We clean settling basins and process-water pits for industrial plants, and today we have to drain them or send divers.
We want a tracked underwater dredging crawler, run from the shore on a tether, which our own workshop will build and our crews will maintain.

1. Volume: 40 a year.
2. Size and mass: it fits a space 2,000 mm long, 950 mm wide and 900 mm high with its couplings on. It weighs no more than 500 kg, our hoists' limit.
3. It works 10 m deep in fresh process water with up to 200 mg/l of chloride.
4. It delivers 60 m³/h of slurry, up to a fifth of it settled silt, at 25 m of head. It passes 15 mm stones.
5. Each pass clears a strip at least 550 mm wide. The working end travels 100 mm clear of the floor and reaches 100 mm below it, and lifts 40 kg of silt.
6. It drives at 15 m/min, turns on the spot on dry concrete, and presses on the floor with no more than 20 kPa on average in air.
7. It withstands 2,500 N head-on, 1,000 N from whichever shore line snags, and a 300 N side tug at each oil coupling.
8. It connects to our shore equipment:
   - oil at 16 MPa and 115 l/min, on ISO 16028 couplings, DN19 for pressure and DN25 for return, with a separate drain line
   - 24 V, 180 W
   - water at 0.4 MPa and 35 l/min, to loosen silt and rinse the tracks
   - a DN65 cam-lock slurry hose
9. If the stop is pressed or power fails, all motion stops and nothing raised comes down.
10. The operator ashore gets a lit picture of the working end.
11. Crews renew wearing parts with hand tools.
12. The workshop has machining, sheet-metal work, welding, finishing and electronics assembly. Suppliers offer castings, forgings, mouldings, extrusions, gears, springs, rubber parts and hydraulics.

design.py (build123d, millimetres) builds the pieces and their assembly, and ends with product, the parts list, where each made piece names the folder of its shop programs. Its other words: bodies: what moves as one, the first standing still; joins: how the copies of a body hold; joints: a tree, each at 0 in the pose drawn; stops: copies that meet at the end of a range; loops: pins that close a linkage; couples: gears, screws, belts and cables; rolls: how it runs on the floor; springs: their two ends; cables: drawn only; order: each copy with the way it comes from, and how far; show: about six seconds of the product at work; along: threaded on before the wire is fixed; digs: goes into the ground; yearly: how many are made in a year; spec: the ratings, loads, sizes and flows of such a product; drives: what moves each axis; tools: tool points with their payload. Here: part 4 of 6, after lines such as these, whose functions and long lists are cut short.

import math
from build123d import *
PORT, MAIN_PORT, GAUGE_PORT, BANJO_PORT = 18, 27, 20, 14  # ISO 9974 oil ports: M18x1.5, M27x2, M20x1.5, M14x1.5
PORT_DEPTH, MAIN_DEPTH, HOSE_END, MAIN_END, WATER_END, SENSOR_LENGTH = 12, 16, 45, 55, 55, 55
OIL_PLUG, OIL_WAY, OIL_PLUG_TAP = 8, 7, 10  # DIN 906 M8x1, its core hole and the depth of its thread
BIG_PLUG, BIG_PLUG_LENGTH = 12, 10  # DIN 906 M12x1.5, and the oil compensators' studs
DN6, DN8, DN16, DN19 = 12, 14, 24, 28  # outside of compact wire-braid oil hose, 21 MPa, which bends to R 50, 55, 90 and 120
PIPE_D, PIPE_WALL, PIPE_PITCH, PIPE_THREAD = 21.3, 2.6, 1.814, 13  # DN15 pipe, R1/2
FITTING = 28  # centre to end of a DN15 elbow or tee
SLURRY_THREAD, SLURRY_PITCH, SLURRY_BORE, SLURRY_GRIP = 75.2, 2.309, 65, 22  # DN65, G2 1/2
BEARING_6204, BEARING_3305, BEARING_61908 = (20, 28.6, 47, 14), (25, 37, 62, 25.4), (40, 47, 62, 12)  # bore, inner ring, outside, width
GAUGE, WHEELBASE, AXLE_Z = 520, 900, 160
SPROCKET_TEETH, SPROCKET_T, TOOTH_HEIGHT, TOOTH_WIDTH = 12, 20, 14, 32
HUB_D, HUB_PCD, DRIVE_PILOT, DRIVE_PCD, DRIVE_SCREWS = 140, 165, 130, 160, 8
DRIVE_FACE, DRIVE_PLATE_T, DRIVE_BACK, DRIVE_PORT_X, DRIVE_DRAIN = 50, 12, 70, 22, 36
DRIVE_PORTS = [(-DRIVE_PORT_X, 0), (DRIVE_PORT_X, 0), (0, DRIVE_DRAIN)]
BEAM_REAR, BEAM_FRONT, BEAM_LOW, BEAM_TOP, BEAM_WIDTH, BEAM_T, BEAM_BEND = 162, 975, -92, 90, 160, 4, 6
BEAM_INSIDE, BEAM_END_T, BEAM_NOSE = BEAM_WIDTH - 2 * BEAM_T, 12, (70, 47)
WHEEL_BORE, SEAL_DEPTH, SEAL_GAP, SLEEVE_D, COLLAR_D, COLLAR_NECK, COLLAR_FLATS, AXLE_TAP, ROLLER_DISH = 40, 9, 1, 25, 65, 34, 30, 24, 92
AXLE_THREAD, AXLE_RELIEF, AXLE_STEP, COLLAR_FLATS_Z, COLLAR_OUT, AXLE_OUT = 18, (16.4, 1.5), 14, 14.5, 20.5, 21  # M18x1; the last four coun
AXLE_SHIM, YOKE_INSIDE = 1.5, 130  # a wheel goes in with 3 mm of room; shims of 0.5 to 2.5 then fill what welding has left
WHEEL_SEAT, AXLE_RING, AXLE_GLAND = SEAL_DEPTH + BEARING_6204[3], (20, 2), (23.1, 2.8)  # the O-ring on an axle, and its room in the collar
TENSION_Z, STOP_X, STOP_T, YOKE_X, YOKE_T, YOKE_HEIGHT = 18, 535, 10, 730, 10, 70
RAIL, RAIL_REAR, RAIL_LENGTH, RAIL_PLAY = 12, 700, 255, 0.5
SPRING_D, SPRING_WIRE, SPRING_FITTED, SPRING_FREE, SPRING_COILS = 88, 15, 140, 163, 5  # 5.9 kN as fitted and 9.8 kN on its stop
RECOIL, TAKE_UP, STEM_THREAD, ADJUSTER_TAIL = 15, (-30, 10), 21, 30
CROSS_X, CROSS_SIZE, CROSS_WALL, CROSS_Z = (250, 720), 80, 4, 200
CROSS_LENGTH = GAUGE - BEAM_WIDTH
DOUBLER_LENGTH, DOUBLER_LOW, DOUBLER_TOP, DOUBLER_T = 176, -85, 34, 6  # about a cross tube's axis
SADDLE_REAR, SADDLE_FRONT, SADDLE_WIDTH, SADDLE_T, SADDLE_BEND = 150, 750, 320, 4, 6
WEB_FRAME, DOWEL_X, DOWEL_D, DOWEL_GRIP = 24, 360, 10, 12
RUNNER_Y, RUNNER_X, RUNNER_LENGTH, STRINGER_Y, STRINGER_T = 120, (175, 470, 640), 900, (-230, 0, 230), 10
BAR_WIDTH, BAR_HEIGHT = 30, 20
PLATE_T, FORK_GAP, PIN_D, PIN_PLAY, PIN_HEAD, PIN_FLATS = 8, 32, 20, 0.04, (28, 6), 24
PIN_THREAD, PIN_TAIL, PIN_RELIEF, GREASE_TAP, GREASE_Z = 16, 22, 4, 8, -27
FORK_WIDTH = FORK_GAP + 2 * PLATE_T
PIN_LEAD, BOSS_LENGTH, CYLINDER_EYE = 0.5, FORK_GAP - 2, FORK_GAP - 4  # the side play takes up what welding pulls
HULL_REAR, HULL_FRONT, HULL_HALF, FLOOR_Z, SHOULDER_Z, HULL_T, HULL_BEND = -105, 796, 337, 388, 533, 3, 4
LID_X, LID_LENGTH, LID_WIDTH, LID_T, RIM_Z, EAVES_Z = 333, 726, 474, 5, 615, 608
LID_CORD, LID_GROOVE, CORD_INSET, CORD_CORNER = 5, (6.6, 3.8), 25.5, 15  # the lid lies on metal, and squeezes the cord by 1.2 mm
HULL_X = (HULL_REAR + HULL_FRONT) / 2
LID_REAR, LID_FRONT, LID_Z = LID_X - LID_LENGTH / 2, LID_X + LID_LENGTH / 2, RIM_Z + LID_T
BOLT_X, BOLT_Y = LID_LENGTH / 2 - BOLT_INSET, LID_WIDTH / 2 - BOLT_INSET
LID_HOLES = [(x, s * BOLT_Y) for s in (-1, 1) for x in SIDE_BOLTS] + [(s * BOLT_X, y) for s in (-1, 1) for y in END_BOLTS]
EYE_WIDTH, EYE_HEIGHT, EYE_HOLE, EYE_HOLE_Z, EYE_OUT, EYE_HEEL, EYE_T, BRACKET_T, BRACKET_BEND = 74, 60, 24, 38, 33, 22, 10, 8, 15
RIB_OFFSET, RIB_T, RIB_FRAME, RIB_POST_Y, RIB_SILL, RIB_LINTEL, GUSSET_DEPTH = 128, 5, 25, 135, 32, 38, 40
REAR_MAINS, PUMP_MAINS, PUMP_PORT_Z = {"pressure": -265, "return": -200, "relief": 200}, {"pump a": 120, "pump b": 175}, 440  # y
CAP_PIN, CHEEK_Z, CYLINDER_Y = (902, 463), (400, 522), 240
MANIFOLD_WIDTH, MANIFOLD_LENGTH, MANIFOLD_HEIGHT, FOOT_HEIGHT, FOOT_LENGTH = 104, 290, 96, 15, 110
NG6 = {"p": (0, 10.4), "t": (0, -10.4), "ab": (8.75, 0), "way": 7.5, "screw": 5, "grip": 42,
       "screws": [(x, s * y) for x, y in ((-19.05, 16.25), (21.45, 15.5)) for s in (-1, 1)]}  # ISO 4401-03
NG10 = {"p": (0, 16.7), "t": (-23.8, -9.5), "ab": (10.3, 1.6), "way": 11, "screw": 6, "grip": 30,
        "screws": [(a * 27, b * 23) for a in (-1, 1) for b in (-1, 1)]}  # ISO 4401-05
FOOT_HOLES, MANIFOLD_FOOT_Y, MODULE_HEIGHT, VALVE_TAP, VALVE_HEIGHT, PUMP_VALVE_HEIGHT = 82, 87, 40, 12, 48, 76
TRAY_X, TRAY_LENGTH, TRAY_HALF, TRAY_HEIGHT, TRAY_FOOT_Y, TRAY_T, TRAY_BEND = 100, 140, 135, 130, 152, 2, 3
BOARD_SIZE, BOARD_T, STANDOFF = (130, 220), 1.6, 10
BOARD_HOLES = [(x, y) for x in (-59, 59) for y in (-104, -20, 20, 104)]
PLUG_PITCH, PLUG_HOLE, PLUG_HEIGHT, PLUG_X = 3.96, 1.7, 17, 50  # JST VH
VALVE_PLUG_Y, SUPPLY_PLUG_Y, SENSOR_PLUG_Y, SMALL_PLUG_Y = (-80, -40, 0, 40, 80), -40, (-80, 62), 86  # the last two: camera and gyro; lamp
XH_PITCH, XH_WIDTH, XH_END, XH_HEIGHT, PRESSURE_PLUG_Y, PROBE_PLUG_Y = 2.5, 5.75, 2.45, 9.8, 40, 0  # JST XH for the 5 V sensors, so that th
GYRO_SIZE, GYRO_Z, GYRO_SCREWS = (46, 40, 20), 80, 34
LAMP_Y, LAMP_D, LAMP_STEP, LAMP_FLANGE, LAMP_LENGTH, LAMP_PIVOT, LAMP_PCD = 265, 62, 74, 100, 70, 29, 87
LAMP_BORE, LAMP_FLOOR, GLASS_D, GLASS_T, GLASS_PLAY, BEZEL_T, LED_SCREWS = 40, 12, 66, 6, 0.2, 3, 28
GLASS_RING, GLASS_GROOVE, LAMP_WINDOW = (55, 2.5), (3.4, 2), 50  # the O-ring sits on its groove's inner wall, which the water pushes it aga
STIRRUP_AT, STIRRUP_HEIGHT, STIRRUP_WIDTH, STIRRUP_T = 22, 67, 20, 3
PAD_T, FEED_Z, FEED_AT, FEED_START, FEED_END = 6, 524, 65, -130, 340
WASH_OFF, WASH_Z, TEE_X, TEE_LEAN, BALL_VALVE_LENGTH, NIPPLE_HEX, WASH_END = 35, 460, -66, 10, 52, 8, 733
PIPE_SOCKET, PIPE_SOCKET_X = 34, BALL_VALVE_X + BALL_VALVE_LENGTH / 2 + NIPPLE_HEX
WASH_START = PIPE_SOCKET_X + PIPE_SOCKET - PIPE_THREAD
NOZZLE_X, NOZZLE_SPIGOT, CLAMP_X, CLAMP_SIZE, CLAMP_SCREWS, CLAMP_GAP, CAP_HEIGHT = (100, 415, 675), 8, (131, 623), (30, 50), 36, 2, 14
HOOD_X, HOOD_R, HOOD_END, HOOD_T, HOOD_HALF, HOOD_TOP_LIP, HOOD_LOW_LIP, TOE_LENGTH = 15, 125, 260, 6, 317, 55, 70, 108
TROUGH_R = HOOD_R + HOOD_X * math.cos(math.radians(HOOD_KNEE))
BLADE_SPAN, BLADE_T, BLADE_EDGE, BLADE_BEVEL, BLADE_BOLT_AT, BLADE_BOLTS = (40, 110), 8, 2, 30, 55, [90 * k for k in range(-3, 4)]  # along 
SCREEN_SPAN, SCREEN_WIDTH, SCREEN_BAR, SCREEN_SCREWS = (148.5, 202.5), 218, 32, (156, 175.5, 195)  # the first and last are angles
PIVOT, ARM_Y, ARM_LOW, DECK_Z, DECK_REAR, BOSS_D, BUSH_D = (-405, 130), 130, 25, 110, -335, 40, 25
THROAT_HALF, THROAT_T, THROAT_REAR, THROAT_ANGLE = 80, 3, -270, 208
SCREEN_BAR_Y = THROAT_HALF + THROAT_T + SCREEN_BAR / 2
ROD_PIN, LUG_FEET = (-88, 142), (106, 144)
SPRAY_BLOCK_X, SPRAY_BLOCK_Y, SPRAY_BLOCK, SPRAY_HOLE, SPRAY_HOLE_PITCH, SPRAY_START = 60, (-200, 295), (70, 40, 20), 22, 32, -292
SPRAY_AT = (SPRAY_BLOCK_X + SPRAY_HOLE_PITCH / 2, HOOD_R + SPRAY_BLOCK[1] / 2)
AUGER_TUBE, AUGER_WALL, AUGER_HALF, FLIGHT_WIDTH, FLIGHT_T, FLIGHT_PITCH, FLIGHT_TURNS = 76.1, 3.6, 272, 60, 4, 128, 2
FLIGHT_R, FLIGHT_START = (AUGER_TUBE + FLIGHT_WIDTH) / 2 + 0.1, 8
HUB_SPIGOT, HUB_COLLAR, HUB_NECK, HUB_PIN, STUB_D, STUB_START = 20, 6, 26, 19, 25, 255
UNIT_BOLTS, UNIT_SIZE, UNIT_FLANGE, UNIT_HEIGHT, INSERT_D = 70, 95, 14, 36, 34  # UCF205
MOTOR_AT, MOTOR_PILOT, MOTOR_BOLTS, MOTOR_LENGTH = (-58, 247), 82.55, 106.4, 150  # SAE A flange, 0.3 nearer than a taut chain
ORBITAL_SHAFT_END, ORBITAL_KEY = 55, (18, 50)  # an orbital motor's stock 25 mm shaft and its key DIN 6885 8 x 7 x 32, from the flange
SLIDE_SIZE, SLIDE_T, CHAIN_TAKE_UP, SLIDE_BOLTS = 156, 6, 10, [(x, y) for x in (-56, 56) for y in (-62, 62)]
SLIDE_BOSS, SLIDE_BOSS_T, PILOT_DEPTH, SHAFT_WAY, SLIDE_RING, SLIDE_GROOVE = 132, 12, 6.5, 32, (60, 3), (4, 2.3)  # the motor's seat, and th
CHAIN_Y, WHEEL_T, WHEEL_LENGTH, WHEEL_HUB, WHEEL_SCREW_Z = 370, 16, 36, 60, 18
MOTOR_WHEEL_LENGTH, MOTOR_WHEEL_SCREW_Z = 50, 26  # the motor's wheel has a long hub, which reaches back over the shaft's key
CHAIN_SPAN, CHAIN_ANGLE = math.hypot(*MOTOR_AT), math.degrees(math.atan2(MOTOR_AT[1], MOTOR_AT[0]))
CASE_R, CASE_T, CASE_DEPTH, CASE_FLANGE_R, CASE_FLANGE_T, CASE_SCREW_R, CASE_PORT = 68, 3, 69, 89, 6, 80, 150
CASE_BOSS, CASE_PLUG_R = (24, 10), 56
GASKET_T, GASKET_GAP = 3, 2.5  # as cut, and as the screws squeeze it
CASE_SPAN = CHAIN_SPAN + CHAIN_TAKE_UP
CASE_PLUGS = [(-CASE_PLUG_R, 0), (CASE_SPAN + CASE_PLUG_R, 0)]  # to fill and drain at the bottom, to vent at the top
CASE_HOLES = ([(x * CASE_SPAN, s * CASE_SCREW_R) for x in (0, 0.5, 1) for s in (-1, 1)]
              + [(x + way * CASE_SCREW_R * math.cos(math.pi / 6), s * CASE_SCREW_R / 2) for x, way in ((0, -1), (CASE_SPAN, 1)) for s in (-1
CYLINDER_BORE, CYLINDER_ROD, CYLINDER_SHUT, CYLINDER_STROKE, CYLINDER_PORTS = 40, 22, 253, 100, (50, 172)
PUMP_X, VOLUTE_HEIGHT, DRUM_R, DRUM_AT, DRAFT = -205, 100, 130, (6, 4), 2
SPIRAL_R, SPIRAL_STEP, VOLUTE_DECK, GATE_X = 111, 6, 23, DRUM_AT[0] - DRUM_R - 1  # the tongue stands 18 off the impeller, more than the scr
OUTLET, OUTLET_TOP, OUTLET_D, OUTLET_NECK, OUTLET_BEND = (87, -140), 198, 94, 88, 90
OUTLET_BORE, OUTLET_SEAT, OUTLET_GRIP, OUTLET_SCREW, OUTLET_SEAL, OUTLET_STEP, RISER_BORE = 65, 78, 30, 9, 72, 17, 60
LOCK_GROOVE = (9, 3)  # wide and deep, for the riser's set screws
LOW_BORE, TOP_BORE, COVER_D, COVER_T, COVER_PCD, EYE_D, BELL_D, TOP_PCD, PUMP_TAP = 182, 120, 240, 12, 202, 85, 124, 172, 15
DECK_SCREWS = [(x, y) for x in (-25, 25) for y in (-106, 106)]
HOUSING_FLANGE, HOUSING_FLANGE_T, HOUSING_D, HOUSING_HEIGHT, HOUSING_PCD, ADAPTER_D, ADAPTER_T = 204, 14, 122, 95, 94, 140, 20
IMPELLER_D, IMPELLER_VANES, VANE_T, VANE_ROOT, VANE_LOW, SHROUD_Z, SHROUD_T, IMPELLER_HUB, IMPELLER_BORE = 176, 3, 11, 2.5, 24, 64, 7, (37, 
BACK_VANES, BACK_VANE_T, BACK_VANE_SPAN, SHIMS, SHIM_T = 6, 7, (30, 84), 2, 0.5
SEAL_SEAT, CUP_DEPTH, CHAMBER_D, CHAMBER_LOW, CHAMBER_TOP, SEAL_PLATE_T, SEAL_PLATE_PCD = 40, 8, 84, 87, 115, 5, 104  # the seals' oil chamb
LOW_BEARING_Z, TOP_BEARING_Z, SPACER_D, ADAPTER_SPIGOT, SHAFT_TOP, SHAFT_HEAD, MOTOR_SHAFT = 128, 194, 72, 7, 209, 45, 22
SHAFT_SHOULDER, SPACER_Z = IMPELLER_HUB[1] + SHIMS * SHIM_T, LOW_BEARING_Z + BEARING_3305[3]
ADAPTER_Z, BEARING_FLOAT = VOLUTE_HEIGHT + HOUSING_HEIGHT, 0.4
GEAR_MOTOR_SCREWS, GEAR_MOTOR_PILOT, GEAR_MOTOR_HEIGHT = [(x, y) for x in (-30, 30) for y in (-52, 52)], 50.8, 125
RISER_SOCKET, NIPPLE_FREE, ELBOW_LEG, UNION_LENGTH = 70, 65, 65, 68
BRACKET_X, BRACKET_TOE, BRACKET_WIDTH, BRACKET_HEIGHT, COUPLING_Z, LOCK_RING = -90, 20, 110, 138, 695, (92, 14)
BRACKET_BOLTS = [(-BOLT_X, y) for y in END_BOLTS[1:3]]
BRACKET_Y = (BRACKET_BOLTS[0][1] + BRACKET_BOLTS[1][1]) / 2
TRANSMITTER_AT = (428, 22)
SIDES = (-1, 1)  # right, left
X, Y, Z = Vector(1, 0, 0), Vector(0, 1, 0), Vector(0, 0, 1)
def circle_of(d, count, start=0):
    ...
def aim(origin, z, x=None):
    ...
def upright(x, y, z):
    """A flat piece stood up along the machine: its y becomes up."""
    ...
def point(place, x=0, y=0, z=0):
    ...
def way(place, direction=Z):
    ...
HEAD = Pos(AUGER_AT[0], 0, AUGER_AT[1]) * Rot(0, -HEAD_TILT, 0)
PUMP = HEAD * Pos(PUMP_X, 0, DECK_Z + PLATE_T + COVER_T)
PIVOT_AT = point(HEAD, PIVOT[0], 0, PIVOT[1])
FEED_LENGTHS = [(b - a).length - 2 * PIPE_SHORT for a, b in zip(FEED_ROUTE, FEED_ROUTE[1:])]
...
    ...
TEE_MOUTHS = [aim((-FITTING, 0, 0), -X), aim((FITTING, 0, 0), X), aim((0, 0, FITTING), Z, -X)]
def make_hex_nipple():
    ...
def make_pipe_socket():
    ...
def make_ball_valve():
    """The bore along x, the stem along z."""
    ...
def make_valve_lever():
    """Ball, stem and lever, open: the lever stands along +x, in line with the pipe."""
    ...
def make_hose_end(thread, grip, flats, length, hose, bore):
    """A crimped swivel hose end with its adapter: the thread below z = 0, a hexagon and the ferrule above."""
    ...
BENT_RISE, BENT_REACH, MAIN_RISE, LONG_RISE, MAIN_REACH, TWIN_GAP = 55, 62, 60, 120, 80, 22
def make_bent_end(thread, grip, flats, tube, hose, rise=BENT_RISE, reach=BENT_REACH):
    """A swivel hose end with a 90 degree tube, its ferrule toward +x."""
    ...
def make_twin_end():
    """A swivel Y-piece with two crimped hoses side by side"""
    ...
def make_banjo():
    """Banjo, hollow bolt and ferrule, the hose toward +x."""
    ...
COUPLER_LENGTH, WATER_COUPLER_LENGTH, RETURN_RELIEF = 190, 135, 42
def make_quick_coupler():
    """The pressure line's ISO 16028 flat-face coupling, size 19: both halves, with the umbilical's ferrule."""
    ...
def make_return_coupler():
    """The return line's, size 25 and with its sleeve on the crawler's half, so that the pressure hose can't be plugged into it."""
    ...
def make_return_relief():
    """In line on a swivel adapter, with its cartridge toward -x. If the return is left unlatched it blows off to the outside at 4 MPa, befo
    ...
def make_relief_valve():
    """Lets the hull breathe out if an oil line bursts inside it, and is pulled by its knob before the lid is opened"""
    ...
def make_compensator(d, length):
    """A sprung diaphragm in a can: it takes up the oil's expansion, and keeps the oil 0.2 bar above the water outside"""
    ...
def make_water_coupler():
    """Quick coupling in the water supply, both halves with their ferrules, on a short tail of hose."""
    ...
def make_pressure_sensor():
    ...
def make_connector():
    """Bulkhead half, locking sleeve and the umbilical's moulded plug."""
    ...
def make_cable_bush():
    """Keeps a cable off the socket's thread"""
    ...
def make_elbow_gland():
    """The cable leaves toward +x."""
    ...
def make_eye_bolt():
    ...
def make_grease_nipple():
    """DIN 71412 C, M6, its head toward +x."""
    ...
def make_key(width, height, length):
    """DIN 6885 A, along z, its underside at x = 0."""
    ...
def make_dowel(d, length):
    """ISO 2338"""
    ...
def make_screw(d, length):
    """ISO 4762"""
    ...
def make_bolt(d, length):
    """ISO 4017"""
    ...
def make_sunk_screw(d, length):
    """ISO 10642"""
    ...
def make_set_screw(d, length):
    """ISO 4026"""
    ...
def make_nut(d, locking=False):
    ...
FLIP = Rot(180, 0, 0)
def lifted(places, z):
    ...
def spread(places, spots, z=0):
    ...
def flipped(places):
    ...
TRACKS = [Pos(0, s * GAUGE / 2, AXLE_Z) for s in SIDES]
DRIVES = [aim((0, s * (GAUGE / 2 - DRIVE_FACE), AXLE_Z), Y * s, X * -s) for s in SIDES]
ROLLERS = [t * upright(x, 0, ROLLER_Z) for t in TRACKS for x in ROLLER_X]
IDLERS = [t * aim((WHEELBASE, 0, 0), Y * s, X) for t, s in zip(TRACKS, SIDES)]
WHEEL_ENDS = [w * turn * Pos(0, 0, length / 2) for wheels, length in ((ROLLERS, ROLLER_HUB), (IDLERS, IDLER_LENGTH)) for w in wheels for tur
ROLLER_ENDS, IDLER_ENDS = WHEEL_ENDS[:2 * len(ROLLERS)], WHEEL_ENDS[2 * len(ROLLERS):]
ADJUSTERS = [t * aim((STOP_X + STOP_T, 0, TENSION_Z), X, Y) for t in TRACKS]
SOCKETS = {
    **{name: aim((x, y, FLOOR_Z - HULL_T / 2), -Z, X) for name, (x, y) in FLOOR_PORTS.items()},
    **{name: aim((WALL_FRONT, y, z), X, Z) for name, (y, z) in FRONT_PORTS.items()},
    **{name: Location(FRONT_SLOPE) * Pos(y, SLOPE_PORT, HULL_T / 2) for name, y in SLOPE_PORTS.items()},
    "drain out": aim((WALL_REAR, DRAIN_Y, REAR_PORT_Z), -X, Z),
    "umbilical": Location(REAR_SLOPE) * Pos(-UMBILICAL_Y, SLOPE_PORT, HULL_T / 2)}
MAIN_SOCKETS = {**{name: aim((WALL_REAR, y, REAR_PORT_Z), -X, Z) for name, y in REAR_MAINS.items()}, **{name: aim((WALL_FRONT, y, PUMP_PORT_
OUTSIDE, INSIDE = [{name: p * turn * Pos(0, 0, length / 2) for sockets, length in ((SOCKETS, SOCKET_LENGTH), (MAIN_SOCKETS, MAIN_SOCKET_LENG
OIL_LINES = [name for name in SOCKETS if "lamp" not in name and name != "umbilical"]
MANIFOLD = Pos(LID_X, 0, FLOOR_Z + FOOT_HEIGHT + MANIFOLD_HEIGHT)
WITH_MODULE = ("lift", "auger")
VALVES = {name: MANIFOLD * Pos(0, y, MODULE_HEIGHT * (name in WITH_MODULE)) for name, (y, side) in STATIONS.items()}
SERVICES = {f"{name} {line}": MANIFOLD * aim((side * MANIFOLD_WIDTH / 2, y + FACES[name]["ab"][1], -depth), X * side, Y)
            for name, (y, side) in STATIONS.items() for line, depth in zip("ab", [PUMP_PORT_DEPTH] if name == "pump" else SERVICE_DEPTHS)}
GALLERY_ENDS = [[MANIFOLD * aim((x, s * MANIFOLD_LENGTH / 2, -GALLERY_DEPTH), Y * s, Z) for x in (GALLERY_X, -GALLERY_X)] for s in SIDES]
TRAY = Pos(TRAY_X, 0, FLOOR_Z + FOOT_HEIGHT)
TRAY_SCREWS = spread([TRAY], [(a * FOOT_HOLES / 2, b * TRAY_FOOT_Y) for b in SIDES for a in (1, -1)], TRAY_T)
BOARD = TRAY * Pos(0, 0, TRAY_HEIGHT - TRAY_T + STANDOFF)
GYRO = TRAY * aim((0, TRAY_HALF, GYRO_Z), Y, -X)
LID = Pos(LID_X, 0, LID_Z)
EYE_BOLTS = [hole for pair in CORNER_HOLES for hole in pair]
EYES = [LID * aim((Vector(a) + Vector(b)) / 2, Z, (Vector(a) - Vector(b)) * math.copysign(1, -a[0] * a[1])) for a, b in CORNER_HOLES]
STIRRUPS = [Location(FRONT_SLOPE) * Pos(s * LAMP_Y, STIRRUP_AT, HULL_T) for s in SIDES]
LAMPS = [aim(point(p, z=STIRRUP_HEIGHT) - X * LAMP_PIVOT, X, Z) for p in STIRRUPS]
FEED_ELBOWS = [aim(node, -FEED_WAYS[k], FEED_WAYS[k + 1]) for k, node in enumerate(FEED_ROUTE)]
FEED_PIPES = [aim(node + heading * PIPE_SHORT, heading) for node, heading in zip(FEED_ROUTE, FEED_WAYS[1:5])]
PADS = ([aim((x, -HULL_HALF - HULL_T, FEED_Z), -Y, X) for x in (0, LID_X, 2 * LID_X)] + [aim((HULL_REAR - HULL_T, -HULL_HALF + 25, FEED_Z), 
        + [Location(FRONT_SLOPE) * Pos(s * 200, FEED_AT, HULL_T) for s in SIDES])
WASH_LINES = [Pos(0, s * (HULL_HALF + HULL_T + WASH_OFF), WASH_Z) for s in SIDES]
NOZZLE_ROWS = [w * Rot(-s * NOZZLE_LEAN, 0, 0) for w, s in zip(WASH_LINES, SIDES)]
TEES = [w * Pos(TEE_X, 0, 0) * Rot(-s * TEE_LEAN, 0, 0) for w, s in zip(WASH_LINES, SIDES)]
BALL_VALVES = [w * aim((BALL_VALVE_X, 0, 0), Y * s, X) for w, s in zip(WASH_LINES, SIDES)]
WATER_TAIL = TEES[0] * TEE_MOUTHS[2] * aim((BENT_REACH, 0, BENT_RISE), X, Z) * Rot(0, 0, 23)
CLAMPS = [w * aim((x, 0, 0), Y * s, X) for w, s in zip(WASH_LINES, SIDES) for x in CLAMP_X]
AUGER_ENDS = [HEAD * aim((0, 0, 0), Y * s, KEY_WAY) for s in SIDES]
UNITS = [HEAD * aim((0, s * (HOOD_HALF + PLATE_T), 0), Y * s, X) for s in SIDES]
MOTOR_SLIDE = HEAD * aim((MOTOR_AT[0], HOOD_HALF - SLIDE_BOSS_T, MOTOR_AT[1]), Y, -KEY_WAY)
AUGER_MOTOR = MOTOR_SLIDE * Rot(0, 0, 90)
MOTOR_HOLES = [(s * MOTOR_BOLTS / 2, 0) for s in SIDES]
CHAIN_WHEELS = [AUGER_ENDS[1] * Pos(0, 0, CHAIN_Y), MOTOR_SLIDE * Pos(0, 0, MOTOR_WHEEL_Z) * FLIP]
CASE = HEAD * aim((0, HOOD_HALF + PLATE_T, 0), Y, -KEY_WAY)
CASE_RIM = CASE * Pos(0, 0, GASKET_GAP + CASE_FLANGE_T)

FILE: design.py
SPRAY_LINE = HEAD * aim((SPRAY_AT[0], 0, SPRAY_AT[1] - (SPRAY_HOLE - PIPE_D) / 2), Y, Vector(3, 0, -4))
SPRAY_ELBOW = HEAD * aim((SPRAY_AT[0], FEED_END, SPRAY_AT[1] - (SPRAY_HOLE - PIPE_D) / 2), -Y, Z)
THROAT_WAY = Vector(THROAT_TOP[0] - THROAT_FOOT[0], 0, THROAT_TOP[1] - THROAT_FOOT[1])

ROD_PIN_AT = point(HEAD, ROD_PIN[0], 0, ROD_PIN[1])
CYLINDER_LINE = ROD_PIN_AT - Vector(CAP_PIN[0], 0, CAP_PIN[1])
BARRELS = [aim((CAP_PIN[0], s * CYLINDER_Y, CAP_PIN[1]), CYLINDER_LINE, CYLINDER_LINE.cross(Y)) for s in SIDES]
BANJOS = [b * aim((38, 0, z), X, -Z) * Rot(0, 0, s * swing) for b, s in zip(BARRELS, SIDES) for z, swing in zip(CYLINDER_PORTS, (25, 30))]
FORKS = {"pivot": [PIVOT_AT + Y * s * ARM_Y for s in SIDES], "cap": [b.position for b in BARRELS], "rod": [ROD_PIN_AT + Y * s * CYLINDER_Y for s in SIDES]}
PINS = [aim(centre, Y * (-1 if fork == "rod" else s), Z) * Pos(0, 0, FORK_WIDTH / 2) for fork, centres in FORKS.items() for centre, s in zip(centres, SIDES)]
FORK_PLATES = [(0, 0, s * (FORK_GAP + PLATE_T) / 2) for s in SIDES]

HOUSING = PUMP * Pos(0, 0, VOLUTE_HEIGHT)
SEAL_PLATE = PUMP * Pos(0, 0, VOLUTE_HEIGHT - VOLUTE_DECK)
SEAL_FACES = [PUMP * Pos(0, 0, CHAMBER_TOP), PUMP * Pos(0, 0, CHAMBER_LOW) * FLIP]
PUMP_MOTOR = PUMP * Pos(0, 0, ADAPTER_Z + ADAPTER_T)
RISER = PUMP * Pos(*OUTLET, OUTLET_TOP)
SLURRY_ELBOW = RISER * aim((0, 0, RISER_SOCKET + NIPPLE_FREE + ELBOW_LEG), -Z, -X)
SLURRY_RUN = SLURRY_ELBOW * aim((ELBOW_LEG, 0, 0), X, Z)
COUPLING = aim((BRACKET_X, BRACKET_Y, COUPLING_Z), -X, Y)
TRANSMITTER = Pos(*TRANSMITTER_AT, LID_Z)


def swivelled(port, toward):
    """A hose end on that port, with its x turned toward a direction."""
    z, x = way(port), Vector(toward)
    return aim(port.position, z, x - z * z.dot(x))


# Every oil hose's end, by line and place: (piece, where it sits).
HOSE_ENDS = {
    **{f"{name} {side}": ("Hose end", mouths[name]) for side, mouths in (("outside", OUTSIDE), ("inside", INSIDE)) for name in OIL_LINES},
    **{f"{name} valve": ("Twin hose end" if "lift" in name else "Main hose end" if "pump" in name else "Hose end", p) for name, p in SERVICES.items()},
    **{f"{side} track {line} motor": ("Hose end", d * Pos(x * -s, y, -DRIVE_BACK) * FLIP)
       for d, s, side in zip(DRIVES, SIDES, ("right", "left")) for (x, y), line in zip(DRIVE_PORTS, ("a", "b", "drain"))},
    **{f"{side} track {line} inside": ("Bent hose end", swivelled(INSIDE[f"{side} track {line}"], (10, s * y, 0))) for s, side in zip(SIDES, ("right", "left")) for line, y in (("a", 8), ("b", 4))},
    **{f"{side} cap outside": ("Bent hose end", swivelled(OUTSIDE[f"{side} cap"], (0, s * 10, 14))) for s, side in zip(SIDES, ("right", "left"))},
    "track drain outside": ("Twin hose end", swivelled(OUTSIDE["track drain"], Y)),
    "drain out inside": ("Twin hose end", INSIDE["drain out"]),
    "pump drain motor": ("Bent hose end", PUMP_MOTOR * DRAIN_PORT),
    **{f"auger {line} motor": ("Bent hose end", swivelled(AUGER_MOTOR * Pos(0, y, -MOTOR_LENGTH) * FLIP, (-10, 0, 3))) for line, y in (("a", -18), ("b", 18))},
    **{f"{name} inside": ("Main hose end", INSIDE[name]) for name in ("pressure", "return", *PUMP_MAINS)},
    **{f"{name} outside": ("Main hose end", OUTSIDE[name]) for name in PUMP_MAINS},
    **{f"{name} motor": ("Main bent end", swivelled(PUMP_MOTOR * Pos(s * GEAR_PORT_X, 0, GEAR_MOTOR_HEIGHT), Y)) for name, s in zip(PUMP_MAINS, SIDES)},
    "pressure gallery": ("Long bent end", swivelled(GALLERY_ENDS[0][0], (-6, 0, 1))),
    "return gallery": ("Main bent end", swivelled(GALLERY_ENDS[0][1], (-6, 0, 1))),
    "pump b gallery": ("Long bent end", swivelled(GALLERY_ENDS[1][1], (10, 0, 1)))}


def ends_of(piece):
    return [place for kind, place in HOSE_ENDS.values() if kind == piece]


AT = {
    # undercarriage
    "Track": TRACKS,
    "Drive case": DRIVES,
    "Drive hub": DRIVES,
    "Sprocket": lifted(DRIVES, DRIVE_FACE - SPROCKET_T / 2),
    "Drive screw": flipped(spread(DRIVES, circle_of(DRIVE_PCD, DRIVE_SCREWS), -DRIVE_PLATE_T)),
    "Sprocket screw": spread(DRIVES, circle_of(HUB_PCD, DRIVE_SCREWS), DRIVE_FACE + SPROCKET_T / 2),
    "Right beam half": TRACKS,
    "Left beam half": TRACKS,
    "Beam end": [t * aim((BEAM_REAR - BEAM_END_T, 0, 0), X, Y) for t in TRACKS],
    "Drive plate": [aim(point(d, z=-DRIVE_PLATE_T), way(d), X) for d in DRIVES],
    "Stop plate": [t * aim((STOP_X, 0, 0), X, Y) for t in TRACKS],
    "Rail": [t * Pos(RAIL_REAR, a * (BEAM_INSIDE - RAIL) / 2, TENSION_Z + b * ((YOKE_HEIGHT + RAIL) / 2 + RAIL_PLAY)) for t in TRACKS for a in SIDES for b in SIDES],
    "Roller": ROLLERS,
    "Roller axle": ROLLERS,
    "Idler": IDLERS,
    "Idler axle": IDLERS,
    "Wheel bearing inner": lifted(WHEEL_ENDS, -WHEEL_SEAT),
    "Wheel bearing outer": lifted(WHEEL_ENDS, -WHEEL_SEAT),
    "Face ring": lifted(WHEEL_ENDS, -SEAL_DEPTH) + flipped(lifted(WHEEL_ENDS, SEAL_GAP + SEAL_DEPTH)),
    "Seal sleeve": lifted(WHEEL_ENDS, -SEAL_DEPTH),
    "Seal collar": WHEEL_ENDS,
    "Axle seal": lifted(WHEEL_ENDS, SEAL_GAP + SEAL_DEPTH + AXLE_GLAND[1] / 2),
    "Wheel plug": lifted([w * ROLLER_PLUG for w in ROLLERS] + [w * IDLER_PLUG for w in IDLERS], -0.5),
    "Axle shim": lifted(WHEEL_ENDS, AXLE_OUT),
    "Roller washer": lifted(ROLLER_ENDS, AXLE_OUT + AXLE_SHIM + BEAM_T),
    "Roller screw": lifted(ROLLER_ENDS, AXLE_OUT + AXLE_SHIM + BEAM_T + 2),
    "Idler screw": lifted(IDLER_ENDS, AXLE_OUT + AXLE_SHIM + YOKE_T),
    "Right yoke arm": [t * upright(WHEELBASE, -YOKE_INSIDE / 2, TENSION_Z) for t in TRACKS],
    "Left yoke arm": [t * aim((WHEELBASE, YOKE_INSIDE / 2, TENSION_Z), Y, X) for t in TRACKS],
    "Yoke back": lifted(ADJUSTERS, YOKE_X - STOP_X - STOP_T),
    "Adjuster rod": ADJUSTERS,
    "Adjuster barrel": ADJUSTERS,
    "Recoil spring": lifted(ADJUSTERS, YOKE_X - SPRING_FITTED - STOP_X - STOP_T),
    "Stem nut": lifted(ADJUSTERS, YOKE_X + YOKE_T - STOP_X - STOP_T),
    "Tail nut": flipped(lifted(ADJUSTERS, -STOP_T)),
    "Adjuster nipple": [aim(point(a, z=-ADJUSTER_TAIL), -X, Y * s) for a, s in zip(ADJUSTERS, SIDES)],
    # chassis and pins
    "Cross tube": [Pos(x, 0, CROSS_Z) for x in CROSS_X],
    "Doubler": [upright(x, s * (CROSS_LENGTH - DOUBLER_T) / 2, CROSS_Z) for x in CROSS_X for s in SIDES],
    "Saddle": [Pos()],
    "Saddle web": [aim((x - CROSS_SIZE / 2 + 3 * CROSS_WALL, 0, CROSS_Z + CROSS_SIZE / 2), X, Y) for x in CROSS_X],
    "Pivot ear": [upright(*c) * Pos(spot) for c in FORKS["pivot"] for spot in FORK_PLATES],
    "Cheek": [upright(*c) * Pos(spot) for c in FORKS["cap"] for spot in FORK_PLATES],
    "Hood lug": [HEAD * upright(ROD_PIN[0], s * CYLINDER_Y, ROD_PIN[1]) * Pos(spot) for s in SIDES for spot in FORK_PLATES],
    "Pivot pin": PINS,
    "Pin nut": flipped(lifted(PINS, -FORK_WIDTH)),
    "Grease nipple": [p * Rot(0, 0, 180 * (k < 2)) for k, p in enumerate(flipped(lifted(PINS, -FORK_WIDTH - PIN_TAIL)))],
    # hull
    "Tub": [Pos()],
    "Front wall": [Pos()],
    "Rear wall": [Pos()],
    "Socket pad": [aim((HULL_REAR, SOCKET_PAD_Y, FLOOR_Z), X, Y)],
    "Rib": [aim((LID_X + s * RIB_OFFSET, 0, 0), X, Y) for s in SIDES],
    "Gusset": [upright(0, c.Y, 0) * Pos(spot) for c in FORKS["cap"] for spot in FORK_PLATES],
    "Side rim": [aim((LID_X, s * BOLT_Y, RIM_Z), Z, X * -s) for s in SIDES],
    "End rim": [aim((LID_X + s * BOLT_X, 0, RIM_Z), Z, Y * s) for s in SIDES],
    "Runner": [Pos(HULL_X, s * RUNNER_Y, FLOOR_Z - HULL_T) for s in SIDES],
    "Stringer": [Pos(HULL_X, y, FLOOR_Z - HULL_T) for y in STRINGER_Y],
    "Tow eye": [Pos(0, 0, FLOOR_Z - HULL_T - BAR_HEIGHT)],
    "Hull dowel": [Pos(DOWEL_X, s * RUNNER_Y, FLOOR_Z - HULL_T - BAR_HEIGHT + DOWEL_GRIP) * FLIP for s in SIDES],
    "Hull screw": [Pos(x, s * RUNNER_Y, FLOOR_Z - HULL_T - BAR_HEIGHT - SADDLE_T) * FLIP for s in SIDES for x in RUNNER_X],
    "Foot bar": [Pos(x, s * y, FLOOR_Z + FOOT_HEIGHT) for x, y in ((LID_X, MANIFOLD_FOOT_Y), (TRAY_X, TRAY_FOOT_Y)) for s in SIDES],
    "Port socket": list(SOCKETS.values()),
    "Main socket": list(MAIN_SOCKETS.values()),
    "Lid gasket": [Pos(LID_X, 0, RIM_Z - LID_GROOVE[1] / 2)],
    "Lid": lifted([LID], -LID_T),
    "Lid bolt": spread([LID], [hole for hole in LID_HOLES if hole not in EYE_BOLTS + BRACKET_BOLTS]),
    "Bracket bolt": spread([LID], BRACKET_BOLTS, BRACKET_T),
    "Lifting bolt": spread([LID], EYE_BOLTS, EYE_T),
    "Lifting eye": EYES,
    "Hose bracket": [Pos(0, BRACKET_Y, LID_Z)],
    # valves and electrics
    "Manifold": [MANIFOLD],
    "Manifold screw": spread([MANIFOLD], MANIFOLD_SCREWS, -MANIFOLD_SINK),
    "Valve": [VALVES[name] for name in ("right track", "lift", "left track")],
    "Auger valve": [VALVES["auger"]],
    "Pump valve": [VALVES["pump"]],
    "Pilot check": lifted([VALVES["lift"]], -MODULE_HEIGHT),
    "Cross relief": lifted([VALVES["auger"]], -MODULE_HEIGHT),
    "Valve screw": spread([VALVES["right track"], VALVES["left track"]], NG6["screws"], NG6["grip"]),
    "Stack screw": spread([VALVES[name] for name in WITH_MODULE], NG6["screws"], NG6["grip"]),
    "Pump valve screw": spread([VALVES["pump"]], NG10["screws"], NG10["grip"]),
    "Pressure sensor": GALLERY_ENDS[1][:1],
    "Hose end": ends_of("Hose end"),
    "Bent hose end": ends_of("Bent hose end"),
    "Twin hose end": ends_of("Twin hose end"),
    "Main hose end": ends_of("Main hose end"),
    "Main bent end": ends_of("Main bent end"),
    "Long bent end": ends_of("Long bent end"),
    "Quick coupler": [OUTSIDE["pressure"]],
    "Return relief": [OUTSIDE["return"]],
    "Return coupler": lifted([OUTSIDE["return"]], RETURN_RELIEF),
    "Relief valve": [OUTSIDE["relief"]],
    "Tray": [TRAY],
    "Tray screw": TRAY_SCREWS[:3] + lifted(TRAY_SCREWS[3:], 2),
    "Leak probe": TRAY_SCREWS[3:],
    "Gyro": [GYRO],
    "Gyro screw": flipped(spread([GYRO], [(s * GYRO_SCREWS / 2, 0) for s in SIDES], -TRAY_T)),
    "Standoff": spread([BOARD], BOARD_HOLES, -STANDOFF),
    "Valve board": [BOARD],
    "Board screw": spread([BOARD], BOARD_HOLES, BOARD_T),
    "Valve plug": spread([BOARD], [(PLUG_X, y) for y in VALVE_PLUG_Y], BOARD_T),
    "Supply plug": spread([BOARD], [(-PLUG_X, SUPPLY_PLUG_Y)], BOARD_T),
    "Sensor plug": spread([BOARD], [(-PLUG_X, y) for y in SENSOR_PLUG_Y], BOARD_T),
    "Small plug": spread([BOARD], [(-PLUG_X, SMALL_PLUG_Y)], BOARD_T),
    "Pressure plug": spread([BOARD], [(-PLUG_X, PRESSURE_PLUG_Y)], BOARD_T),
    "Probe plug": spread([BOARD], [(-PLUG_X, PROBE_PLUG_Y)], BOARD_T),
    "Umbilical connector": [OUTSIDE["umbilical"]],
    "Cable bush": [INSIDE["umbilical"]],
    "Elbow gland": [OUTSIDE["right lamp"] * Rot(0, 0, 180), OUTSIDE["left lamp"]] + [aim(p.position, -X, Y * -s) for p, s in zip(LAMPS, SIDES)],
    # lamps
    "Stirrup": STIRRUPS,
    "Lamp housing": LAMPS,
    "Lamp screw": [p * aim((0, s * (LAMP_D / 2 + STIRRUP_T), LAMP_PIVOT), Y * s) for p in LAMPS for s in SIDES],
    "LED module": lifted(LAMPS[1:], LAMP_FLOOR),
    "Camera module": lifted(LAMPS[:1], LAMP_FLOOR),
    "LED screw": spread(LAMPS, [(s * LED_SCREWS / 2, 0) for s in SIDES], LAMP_FLOOR + 3),
    "Glass seal": lifted(LAMPS, LAMP_LENGTH - GLASS_T - GLASS_GROOVE[1] / 2),
    "Lamp glass": lifted(LAMPS, LAMP_LENGTH - GLASS_T),
    "Lamp bezel": lifted(LAMPS, LAMP_LENGTH),
    "Bezel screw": spread(LAMPS, circle_of(LAMP_PCD, 6), LAMP_LENGTH + BEZEL_T),
    # water
    "Pipe pad": PADS,
    "Rear pipe": FEED_PIPES[:1],
    "Side pipe": FEED_PIPES[1:2],
    "Close nipple": FEED_PIPES[2:3],
    "Front pipe": FEED_PIPES[3:],
    "Pipe elbow": FEED_ELBOWS + [SPRAY_ELBOW],
    "Water hose end": [FEED_ELBOWS[0] * Pos(0, 0, FITTING), *[t * TEE_MOUTHS[0] for t in TEES], *[e * aim((FITTING, 0, 0), X) for e in (FEED_ELBOWS[-1], SPRAY_ELBOW)]],
    "Water bent end": [t * TEE_MOUTHS[2] for t in TEES],
    "Water coupler": [WATER_TAIL],
    "Tee": TEES,
    "Hex nipple": [p for t, w in zip(TEES, WASH_LINES) for p in (t * TEE_MOUTHS[1], w * aim((PIPE_SOCKET_X - NIPPLE_HEX, 0, 0), X))],
    "Pipe socket": [w * aim((PIPE_SOCKET_X, 0, 0), X) for w in WASH_LINES],
    "Ball valve": BALL_VALVES,
    "Valve lever": [p * Rot(0, 0, -90 * s) for p, s in zip(BALL_VALVES, SIDES)],
    "Wash pipe": [w * aim((WASH_START, 0, 0), X, -Z) for w in NOZZLE_ROWS],
    "Nozzle": [w * aim((x, 0, -PIPE_D / 2), -Z) for w in NOZZLE_ROWS for x in NOZZLE_X],
    "Pipe plug": [w * aim((WASH_END, 0, 0), X) for w in WASH_LINES] + [SPRAY_LINE * Pos(0, 0, SPRAY_START) * FLIP],
    "Clamp base": CLAMPS,
    "Clamp cap": flipped(CLAMPS),
    "Clamp screw": spread(CLAMPS, [(0, s * CLAMP_SCREWS / 2) for s in SIDES], CLAMP_GAP / 2 + CAP_HEIGHT),
    # head
    "Hood": [HEAD],
    "Screen": [HEAD],
    "Screen bar": [HEAD * Pos(0, s * SCREEN_BAR_Y, 0) for s in SIDES],
    "Screen screw": [HEAD * on_screen(angle, s * SCREEN_BAR_Y) for s in SIDES for angle in SCREEN_SCREWS],
    "Blade": [HEAD * on_lip(0, TROUGH_R + BLADE_T)],
    "Blade screw": flipped(spread([HEAD * on_lip(BLADE_BOLT_AT, TROUGH_R + BLADE_T)], [(x, 0) for x in BLADE_BOLTS])),
    "Blade nut": spread([HEAD * on_lip(BLADE_BOLT_AT)], [(x, 0) for x in BLADE_BOLTS], HOOD_T),
    "End plate": [HEAD * upright(0, -HOOD_HALF - PLATE_T / 2, 0)],
    "Motor plate": [HEAD * upright(0, HOOD_HALF + PLATE_T / 2, 0)],
    "Arm": [HEAD * upright(0, s * ARM_Y, 0) for s in SIDES],
    "Pivot boss": [aim(c, Y * -s) * Pos(0, 0, -BOSS_LENGTH / 2) for c, s in zip(FORKS["pivot"], SIDES)],
    "Pivot bush": [aim(c, Y * s) * Pos(0, 0, -BOSS_LENGTH / 2) for c, s in zip(FORKS["pivot"], SIDES)],
    "Deck": [HEAD * Pos(0, 0, DECK_Z)],
    "Throat side": [HEAD * upright(0, s * (THROAT_HALF + THROAT_T / 2), 0) for s in SIDES],
    "Throat floor": [HEAD * aim((THROAT_FOOT[0], 0, THROAT_FOOT[1]), THROAT_WAY.cross(Y), THROAT_WAY)],
    "Spray block": [HEAD * upright(SPRAY_BLOCK_X, y, SPRAY_AT[1]) for y in SPRAY_BLOCK_Y],
    "Spray bar": lifted([SPRAY_LINE], SPRAY_START),
    "Spray bolt": [HEAD * Pos(SPRAY_AT[0], y, SPRAY_AT[1] - SPRAY_HOLE / 2 + PIPE_D + 16) for y in SPRAY_BLOCK_Y],
    "Auger tube": AUGER_ENDS[1:],
    "Left-hand flight": [AUGER_ENDS[0] * Pos(0, 0, FLIGHT_START) * Rot(0, 0, 180)],
    "Right-hand flight": [AUGER_ENDS[1] * Pos(0, 0, FLIGHT_START)],  # half a turn behind the other, so that no stone is gripped between them
    "Auger hub": lifted(AUGER_ENDS, AUGER_HALF),
    "Idle stub": AUGER_ENDS[:1],
    "Drive stub": AUGER_ENDS[1:],
    "Shear pin": [e * aim((25, 0, AUGER_HALF + HUB_PIN), -X, Z) for e in AUGER_ENDS],
    "Bearing unit": UNITS,
    "Bearing insert": UNITS,
    "Insert screw": lifted([u * p for u in UNITS for p in INSERT_SCREWS], (STUB_D - 0.02) / 2 + 6),
    "Unit bolt": spread(UNITS[:1], UNIT_HOLES, UNIT_FLANGE),
    "Unit nut": flipped(spread(UNITS[:1], UNIT_HOLES, -PLATE_T)),
    "Drive unit bolt": spread(UNITS[1:], UNIT_HOLES, UNIT_FLANGE),
    "Stub seal": lifted(UNITS[1:], -PLATE_T),
    "Auger motor": [AUGER_MOTOR],
    "Auger motor shaft": [MOTOR_SLIDE],
    "Motor screw": flipped(spread([AUGER_MOTOR], MOTOR_HOLES, -14)),
    "Pilot seal": lifted([MOTOR_SLIDE], FACE_RECESS / 2),
    "Motor slide": [MOTOR_SLIDE],
    "Slide seal": lifted([MOTOR_SLIDE], SLIDE_BOSS_T - SLIDE_GROOVE[1] / 2),
    "Slide washer": flipped(spread([MOTOR_SLIDE], SLIDE_BOLTS, SLIDE_BOSS_T - SLIDE_T)),
    "Slide bolt": flipped(spread([MOTOR_SLIDE], SLIDE_BOLTS, SLIDE_BOSS_T - SLIDE_T - 2)),
    "Stub key": [AUGER_ENDS[1] * Rot(0, 0, angle) * Pos(STUB_D / 2 - 4, 0, KEY_Y) for angle in (0, 180)],
    "Chain wheel": CHAIN_WHEELS[:1],
    "Motor chain wheel": CHAIN_WHEELS[1:],
    "Wheel set screw": [w * aim((STUB_D / 2 + 3 + 12, 0, z), X) for w, z in zip(CHAIN_WHEELS, (WHEEL_SCREW_Z, MOTOR_WHEEL_SCREW_Z))],
    "Chain": [HEAD * Pos(0, CHAIN_Y, 0) * Rot(0, -CHAIN_ANGLE, 0)],
    "Case gasket": lifted([CASE], (GASKET_GAP - GASKET_T) / 2),
    "Case flange": lifted([CASE], GASKET_GAP),
    "Case wall": [CASE_RIM, CASE_RIM * Pos(CASE_SPAN, 0, 0) * Rot(0, 0, 180)],
    "Case lid": lifted([CASE_RIM], CASE_DEPTH),
    "Case screw": spread([CASE_RIM], CASE_HOLES),
    "Case boss": spread([CASE_RIM], CASE_PLUGS, CASE_DEPTH + CASE_T + CASE_BOSS[1] / 2),
    "Case plug": spread([CASE_RIM], CASE_PLUGS, CASE_DEPTH + CASE_T + CASE_BOSS[1]),
    "Case compensator": [CASE * Pos(CASE_PORT, 0, 0)],  # in the oil between the chain's strands; the water reaches it through its stud
    "Cylinder barrel": BARRELS,
    "Cylinder rod": lifted(BARRELS, CYLINDER_LINE.length),
    "Banjo": BANJOS,
    # pump
    "Volute": [PUMP],

    "Suction cover": [PUMP],
    "Cover seal": lifted([PUMP], COVER_GROOVE),
    "Cover screw": flipped(spread([PUMP], circle_of(COVER_PCD, 6), -COVER_T)),
    "Deck screw": flipped(spread([PUMP], DECK_SCREWS, -COVER_T - PLATE_T - 2)),
    "Deck washer": flipped(spread([PUMP], DECK_SCREWS, -COVER_T - PLATE_T)),
    "Bearing housing": [HOUSING],
    "Housing seal": lifted([HOUSING], HOUSING_GROOVE),
    "Housing screw": spread([HOUSING], circle_of(TOP_PCD, 6, 30), HOUSING_FLANGE_T),
    "Eye bolt": [HOUSING * Pos(*EYE_BOLT_AT, HOUSING_FLANGE_T)],
    "Pump shaft": [PUMP],
    "Pump bearing inner": lifted([PUMP], LOW_BEARING_Z),
    "Pump bearing outer": lifted([PUMP], LOW_BEARING_Z),
    "Top bearing inner": lifted([PUMP], TOP_BEARING_Z),
    "Top bearing outer": lifted([PUMP], TOP_BEARING_Z),
    "Outer spacer": lifted([PUMP], SPACER_Z),
    "Circlip": lifted([PUMP], LOW_BEARING_Z - 1.2),
    "Seal cup": SEAL_FACES,
    "Seal seat": SEAL_FACES,
    "Seal head": lifted([PUMP], CHAMBER_LOW),
    "Seal plate": [SEAL_PLATE],
    "Chamber seal": lifted([SEAL_PLATE], SEAL_PLATE_T + FACE_RECESS / 2),
    "Seal plate screw": flipped(spread([SEAL_PLATE], circle_of(SEAL_PLATE_PCD, 4))),
    "Oil plug": [HOUSING * FILL_PORT, HOUSING * VENT_PORT * Pos(0, 0, -0.5)],
    "Pump compensator": [HOUSING * COMPENSATOR_PORT],
    "Impeller key": [PUMP * Pos(IMPELLER_BORE / 2 - 3.5, 0, IMPELLER_KEY_Z)],
    "Impeller shim": [PUMP * Pos(0, 0, IMPELLER_HUB[1] + k * SHIM_T) for k in range(SHIMS)],  # they set the vanes' gap to the wear plate; one more takes up wear
    "Impeller": [PUMP],
    "Impeller washer": lifted([PUMP], IMPELLER_HUB[0] - 5),
    "Impeller screw": flipped(lifted([PUMP], IMPELLER_HUB[0] - 5)),
    "Adapter seal": lifted([PUMP], ADAPTER_Z - FACE_RECESS / 2),
    "Motor adapter": lifted([PUMP], ADAPTER_Z),
    "Motor seal": lifted([PUMP_MOTOR], -FACE_RECESS / 2),
    "Adapter screw": spread([PUMP_MOTOR], circle_of(HOUSING_PCD, 4), -9),
    "Pump motor": [PUMP_MOTOR],
    "Pump motor shaft": [PUMP_MOTOR],
    "Pump motor screw": spread([PUMP_MOTOR], GEAR_MOTOR_SCREWS, 14),
    "Riser socket": [RISER],
    "Riser seal": lifted([RISER], SOCKET_GROOVE),
    "Riser screw": [PUMP * p * Pos(0, 0, (OUTLET_SEAT - SPIGOT_PLAY) / 2 - LOCK_GROOVE[1] + 12) for p in OUTLET_SCREWS],
    "Slurry nipple": [RISER * Pos(0, 0, RISER_SOCKET - SLURRY_GRIP), SLURRY_RUN * Pos(0, 0, -SLURRY_GRIP)],
    "Slurry elbow": [SLURRY_ELBOW],
    "Hose union": [SLURRY_RUN * Pos(0, 0, NIPPLE_FREE), COUPLING * Pos(0, 0, -BRACKET_T - LOCK_RING[1]) * FLIP],
    "Lock ring": [COUPLING * Pos(0, 0, -BRACKET_T) * FLIP],
    "Cam coupling": [COUPLING],
    # transmitter
    "Transmitter base": [TRANSMITTER],
    "Transmitter case": [TRANSMITTER],
    "Transmitter guard": [TRANSMITTER],
    "Transmitter grip": [TRANSMITTER, TRANSMITTER * Pos(0, 66, 0) * Rot(0, 0, 180)],
    "Stop button": [TRANSMITTER * aim((113, -20, 79), X)],
}


def copies(name, shape):
    return [place * shape for place in AT[name]]


if __name__ == "__main__":
    assembly = Compound(children=[
        *copies("Track", make_track()),  # Track
        *copies("Drive case", make_drive_case()),  # Drive case
        *copies("Drive hub", make_drive_hub()),  # Drive hub
        *copies("Sprocket", make_sprocket()),  # Sprocket
        *copies("Drive screw", make_screw(10, 25)),  # Drive screw
        *copies("Sprocket screw", make_screw(10, 35)),  # Sprocket screw
        *copies("Right beam half", make_right_beam_half()),  # Right beam half
        *copies("Left beam half", make_left_beam_half()),  # Left beam half
        *copies("Beam end", make_beam_end()),  # Beam end
        *copies("Drive plate", make_drive_plate()),  # Drive plate
        *copies("Stop plate", make_stop_plate()),  # Stop plate
        *copies("Rail", make_rail()),  # Rail
        *copies("Roller", make_roller()),  # Roller
        *copies("Roller axle", make_roller_axle()),  # Roller axle
        *copies("Idler", make_idler()),  # Idler
        *copies("Idler axle", make_idler_axle()),  # Idler axle
        *copies("Wheel bearing inner", inner_ring(BEARING_6204)),  # Wheel bearing inner
        *copies("Wheel bearing outer", outer_ring(BEARING_6204)),  # Wheel bearing outer
        *copies("Face ring", make_face_ring()),  # Face ring
        *copies("Seal sleeve", make_seal_sleeve()),  # Seal sleeve
        *copies("Seal collar", make_seal_collar()),  # Seal collar
        *copies("Axle seal", make_o_ring(*AXLE_RING)),  # Axle seal
        *copies("Wheel plug", make_set_screw(OIL_PLUG, 8)),  # Wheel plug
        *copies("Axle shim", ring(10.1, 16, AXLE_SHIM)),  # Axle shim
        *copies("Roller washer", ring(10.5, 20, 2)),  # Roller washer
        *copies("Roller screw", make_screw(10, 25)),  # Roller screw
        *copies("Idler screw", make_sunk_screw(10, 30)),  # Idler screw
        *copies("Right yoke arm", make_right_yoke_arm()),  # Right yoke arm
        *copies("Left yoke arm", make_left_yoke_arm()),  # Left yoke arm
        *copies("Yoke back", make_yoke_back()),  # Yoke back
        *copies("Adjuster rod", make_adjuster_rod()),  # Adjuster rod
        *copies("Adjuster barrel", make_adjuster_barrel()),  # Adjuster barrel
        *copies("Recoil spring", make_recoil_spring()),  # Recoil spring
        *copies("Stem nut", make_nut(16, True)),  # Stem nut
        *copies("Tail nut", make_nut(20)),  # Tail nut
        *copies("Adjuster nipple", make_grease_nipple()),  # Adjuster nipple
        *copies("Cross tube", make_cross_tube()),  # Cross tube
        *copies("Doubler", make_doubler()),  # Doubler
        *copies("Saddle", make_saddle()),  # Saddle
        *copies("Saddle web", make_saddle_web()),  # Saddle web
        *copies("Pivot ear", make_pivot_ear()),  # Pivot ear
        *copies("Cheek", make_cheek()),  # Cheek
        *copies("Hood lug", make_hood_lug()),  # Hood lug
        *copies("Pivot pin", make_pivot_pin()),  # Pivot pin
        *copies("Pin nut", make_nut(PIN_THREAD, True)),  # Pin nut
        *copies("Grease nipple", make_grease_nipple()),  # Grease nipple
        *copies("Tub", make_tub()),  # Tub
        *copies("Front wall", make_front_wall()),  # Front wall
        *copies("Rear wall", make_rear_wall()),  # Rear wall
        *copies("Socket pad", make_socket_pad()),  # Socket pad
        *copies("Rib", make_rib()),  # Rib
        *copies("Gusset", make_gusset()),  # Gusset
        *copies("Side rim", make_side_rim()),  # Side rim
        *copies("End rim", make_end_rim()),  # End rim
        *copies("Runner", make_runner()),  # Runner
        *copies("Stringer", make_stringer()),  # Stringer
        *copies("Tow eye", make_tow_eye()),  # Tow eye
        *copies("Hull dowel", make_dowel(DOWEL_D, 20)),  # Hull dowel
        *copies("Hull screw", make_screw(10, 20)),  # Hull screw
        *copies("Foot bar", make_foot_bar()),  # Foot bar
        *copies("Port socket", make_port_socket()),  # Port socket
        *copies("Main socket", make_main_socket()),  # Main socket
        *copies("Lid gasket", make_lid_gasket()),  # Lid gasket
        *copies("Lid", make_lid()),  # Lid
        *copies("Lid bolt", make_bolt(8, 16)),  # Lid bolt
        *copies("Bracket bolt", make_bolt(8, 25)),  # Bracket bolt
        *copies("Lifting bolt", make_bolt(8, 25)),  # Lifting bolt
        *copies("Lifting eye", make_lifting_eye()),  # Lifting eye
        *copies("Hose bracket", make_hose_bracket()),  # Hose bracket
        *copies("Manifold", make_manifold()),  # Manifold
        *copies("Manifold screw", make_screw(8, 90)),  # Manifold screw
        *copies("Valve", make_valve()),  # Valve
        *copies("Auger valve", make_valve()),  # Auger valve
        *copies("Pump valve", make_pump_valve()),  # Pump valve
        *copies("Pilot check", make_valve_module()),  # Pilot check
        *copies("Cross relief", make_valve_module()),  # Cross relief
        *copies("Valve screw", make_screw(5, 50)),  # Valve screw
        *copies("Stack screw", make_screw(5, 90)),  # Stack screw
        *copies("Pump valve screw", make_screw(6, 40)),  # Pump valve screw
        *copies("Pressure sensor", make_pressure_sensor()),  # Pressure sensor
        *copies("Hose end", make_hose_end(PORT, PORT_DEPTH, 24, HOSE_END, DN8, 9)),  # Hose end
        *copies("Bent hose end", make_bent_end(PORT, PORT_DEPTH, 24, 12, DN8)),  # Bent hose end
        *copies("Twin hose end", make_twin_end()),  # Twin hose end
        *copies("Main hose end", make_hose_end(MAIN_PORT, MAIN_DEPTH, 36, MAIN_END, DN19, 17)),  # Main hose end
        *copies("Main bent end", make_bent_end(MAIN_PORT, MAIN_DEPTH, 36, 20, DN19, MAIN_RISE, MAIN_REACH)),  # Main bent end
        *copies("Long bent end", make_bent_end(MAIN_PORT, MAIN_DEPTH, 36, 20, DN19, LONG_RISE, MAIN_REACH)),  # Long bent end
        *copies("Quick coupler", make_quick_coupler()),  # Quick coupler
        *copies("Return relief", make_return_relief()),  # Return relief
        *copies("Return coupler", make_return_coupler()),  # Return coupler
        *copies("Relief valve", make_relief_valve()),  # Relief valve
        *copies("Tray", make_tray()),  # Tray
        *copies("Tray screw", make_screw(8, 12)),  # Tray screw
        *copies("Leak probe", make_leak_probe()),  # Leak probe
        *copies("Gyro", make_gyro()),  # Gyro
        *copies("Gyro screw", make_screw(4, 8)),  # Gyro screw
        *copies("Standoff", ring(3, 4.2, STANDOFF)),  # Standoff
        *copies("Valve board", make_valve_board()),  # Valve board
        *copies("Board screw", make_screw(3, 8)),  # Board screw
        *copies("Valve plug", make_plug(3)),  # Valve plug
        *copies("Supply plug", make_plug(8)),  # Supply plug
        *copies("Sensor plug", make_plug(4)),  # Sensor plug
        *copies("Small plug", make_plug(2)),  # Small plug
        *copies("Pressure plug", make_xh_plug(3)),  # Pressure plug
        *copies("Probe plug", make_xh_plug(2)),  # Probe plug
        *copies("Umbilical connector", make_connector()),  # Umbilical connector
        *copies("Elbow gland", make_elbow_gland()),  # Elbow gland
        *copies("Stirrup", make_stirrup()),  # Stirrup
        *copies("Lamp housing", make_lamp_housing()),  # Lamp housing
        *copies("Lamp screw", make_screw(5, 8)),  # Lamp screw
        *copies("LED module", make_led_module()),  # LED module
        *copies("Camera module", make_camera_module()),  # Camera module
        *copies("LED screw", make_screw(3, 8)),  # LED screw
        *copies("Cable bush", make_cable_bush()),  # Cable bush
        *copies("Glass seal", make_o_ring(*GLASS_RING)),  # Glass seal
        *copies("Lamp glass", ring(0, GLASS_D, GLASS_T)),  # Lamp glass
        *copies("Lamp bezel", make_lamp_bezel()),  # Lamp bezel
        *copies("Bezel screw", make_screw(4, 8)),  # Bezel screw
        *copies("Pipe pad", make_pipe_pad()),  # Pipe pad
        *copies("Rear pipe", make_rear_pipe()),  # Rear pipe
        *copies("Side pipe", make_side_pipe()),  # Side pipe
        *copies("Close nipple", pipe(FEED_LENGTHS[2])),  # Close nipple
        *copies("Front pipe", make_front_pipe()),  # Front pipe
        *copies("Pipe elbow", make_elbow(FITTING, 26, 30, PIPE_D, PIPE_THREAD, 16)),  # Pipe elbow
        *copies("Water hose end", make_hose_end(PIPE_D, PIPE_THREAD, 22, WATER_END, 16, 10)),  # Water hose end
        *copies("Water bent end", make_bent_end(PIPE_D, PIPE_THREAD, 24, 16, 16)),  # Water bent end
        *copies("Water coupler", make_water_coupler()),  # Water coupler
        *copies("Tee", make_tee()),  # Tee
        *copies("Hex nipple", make_hex_nipple()),  # Hex nipple
        *copies("Pipe socket", make_pipe_socket()),  # Pipe socket
        *copies("Ball valve", make_ball_valve()),  # Ball valve
        *copies("Valve lever", make_valve_lever()),  # Valve lever
        *copies("Wash pipe", make_wash_pipe()),  # Wash pipe
        *copies("Nozzle", make_nozzle()),  # Nozzle
        *copies("Pipe plug", make_pipe_plug()),  # Pipe plug
        *copies("Clamp base", make_clamp_base()),  # Clamp base
        *copies("Clamp cap", make_clamp_cap()),  # Clamp cap
        *copies("Clamp screw", make_screw(6, 25)),  # Clamp screw
        *copies("Screen", make_screen()),  # Screen
        *copies("Screen bar", make_screen_bar()),  # Screen bar
        *copies("Screen screw", make_sunk_screw(6, 12)),  # Screen screw
        *copies("Hood", make_hood()),  # Hood
        *copies("Blade", make_blade()),  # Blade
        *copies("Blade screw", make_sunk_screw(8, 25)),  # Blade screw
        *copies("Blade nut", make_nut(8, True)),  # Blade nut
        *copies("End plate", make_end_plate()),  # End plate
        *copies("Motor plate", make_motor_plate()),  # Motor plate
        *copies("Arm", make_arm()),  # Arm
        *copies("Pivot boss", make_pivot_boss()),  # Pivot boss
        *copies("Pivot bush", make_pivot_bush()),  # Pivot bush
        *copies("Deck", make_deck()),  # Deck
        *copies("Throat side", make_throat_side()),  # Throat side
        *copies("Throat floor", make_throat_floor()),  # Throat floor
        *copies("Spray block", make_spray_block()),  # Spray block
        *copies("Spray bar", make_spray_bar()),  # Spray bar
        *copies("Spray bolt", make_bolt(6, 16)),  # Spray bolt
        *copies("Auger tube", make_auger_tube()),  # Auger tube
        *copies("Left-hand flight", make_left_hand_flight()),  # Left-hand flight
        *copies("Right-hand flight", make_right_hand_flight()),  # Right-hand flight
        *copies("Auger hub", make_auger_hub()),  # Auger hub
        *copies("Idle stub", make_idle_stub()),  # Idle stub
        *copies("Drive stub", make_drive_stub()),  # Drive stub
        *copies("Shear pin", ring(4.8, 8, 50)),  # Shear pin
        *copies("Bearing unit", make_unit_housing()),  # Bearing unit
        *copies("Bearing insert", make_unit_insert()),  # Bearing insert
        *copies("Insert screw", make_set_screw(6, 6)),  # Insert screw
        *copies("Unit bolt", make_bolt(10, 35)),  # Unit bolt
        *copies("Unit nut", make_nut(10, True)),  # Unit nut
        *copies("Drive unit bolt", make_bolt(10, 25)),  # Drive unit bolt
        *copies("Stub seal", make_stub_seal()),  # Stub seal
        *copies("Auger motor", make_auger_motor()),  # Auger motor
        *copies("Auger motor shaft", keyed_shaft(STUB_D, -40, ORBITAL_SHAFT_END, 8, *ORBITAL_KEY, 3)),  # Auger motor shaft
        *copies("Motor screw", make_screw(12, 25)),  # Motor screw
        *copies("Pilot seal", make_o_ring(82, FACE_CORD)),  # Pilot seal
        *copies("Motor slide", make_motor_slide()),  # Motor slide
        *copies("Slide seal", make_o_ring(*SLIDE_RING)),  # Slide seal
        *copies("Slide washer", ring(10.5, 20, 2)),  # Slide washer
        *copies("Slide bolt", make_bolt(10, 16)),  # Slide bolt
        *copies("Stub key", make_key(8, 7, KEY_LENGTH)),  # Stub key
        *copies("Chain wheel", make_chain_wheel()),  # Chain wheel
        *copies("Motor chain wheel", make_chain_wheel(MOTOR_WHEEL_LENGTH, MOTOR_WHEEL_SCREW_Z)),  # Motor chain wheel
        *copies("Wheel set screw", make_set_screw(6, 12)),  # Wheel set screw
        *copies("Chain", make_chain()),  # Chain
        *copies("Case gasket", make_case_gasket()),  # Case gasket
        *copies("Case flange", make_case_flange()),  # Case flange
        *copies("Case wall", make_case_wall()),  # Case wall
        *copies("Case lid", make_case_lid()),  # Case lid
        *copies("Case screw", make_screw(6, 16)),  # Case screw
        *copies("Case boss", make_case_boss()),  # Case boss
        *copies("Case plug", make_set_screw(BIG_PLUG, BIG_PLUG_LENGTH)),  # Case plug
        *copies("Case compensator", make_compensator(60, 70)),  # Case compensator
        *copies("Cylinder barrel", make_cylinder_barrel()),  # Cylinder barrel
        *copies("Cylinder rod", make_cylinder_rod()),  # Cylinder rod
        *copies("Banjo", make_banjo()),  # Banjo
        *copies("Volute", make_volute()),  # Volute
        *copies("Suction cover", make_suction_cover()),  # Suction cover
        *copies("Cover seal", make_o_ring(176, CORD)),  # Cover seal
        *copies("Cover screw", make_sunk_screw(8, 25)),  # Cover screw
        *copies("Deck screw", make_screw(10, 20)),  # Deck screw
        *copies("Deck washer", ring(10.5, 20, 2)),  # Deck washer
        *copies("Bearing housing", make_bearing_housing()),  # Bearing housing
        *copies("Housing seal", make_o_ring(114, CORD)),  # Housing seal
        *copies("Housing screw", make_screw(8, 25)),  # Housing screw
        *copies("Eye bolt", make_eye_bolt()),  # Eye bolt
        *copies("Pump shaft", make_pump_shaft()),  # Pump shaft
        *copies("Pump bearing inner", inner_ring(BEARING_3305)),  # Pump bearing inner
        *copies("Pump bearing outer", outer_ring(BEARING_3305)),  # Pump bearing outer
        *copies("Top bearing inner", inner_ring(BEARING_61908)),  # Top bearing inner
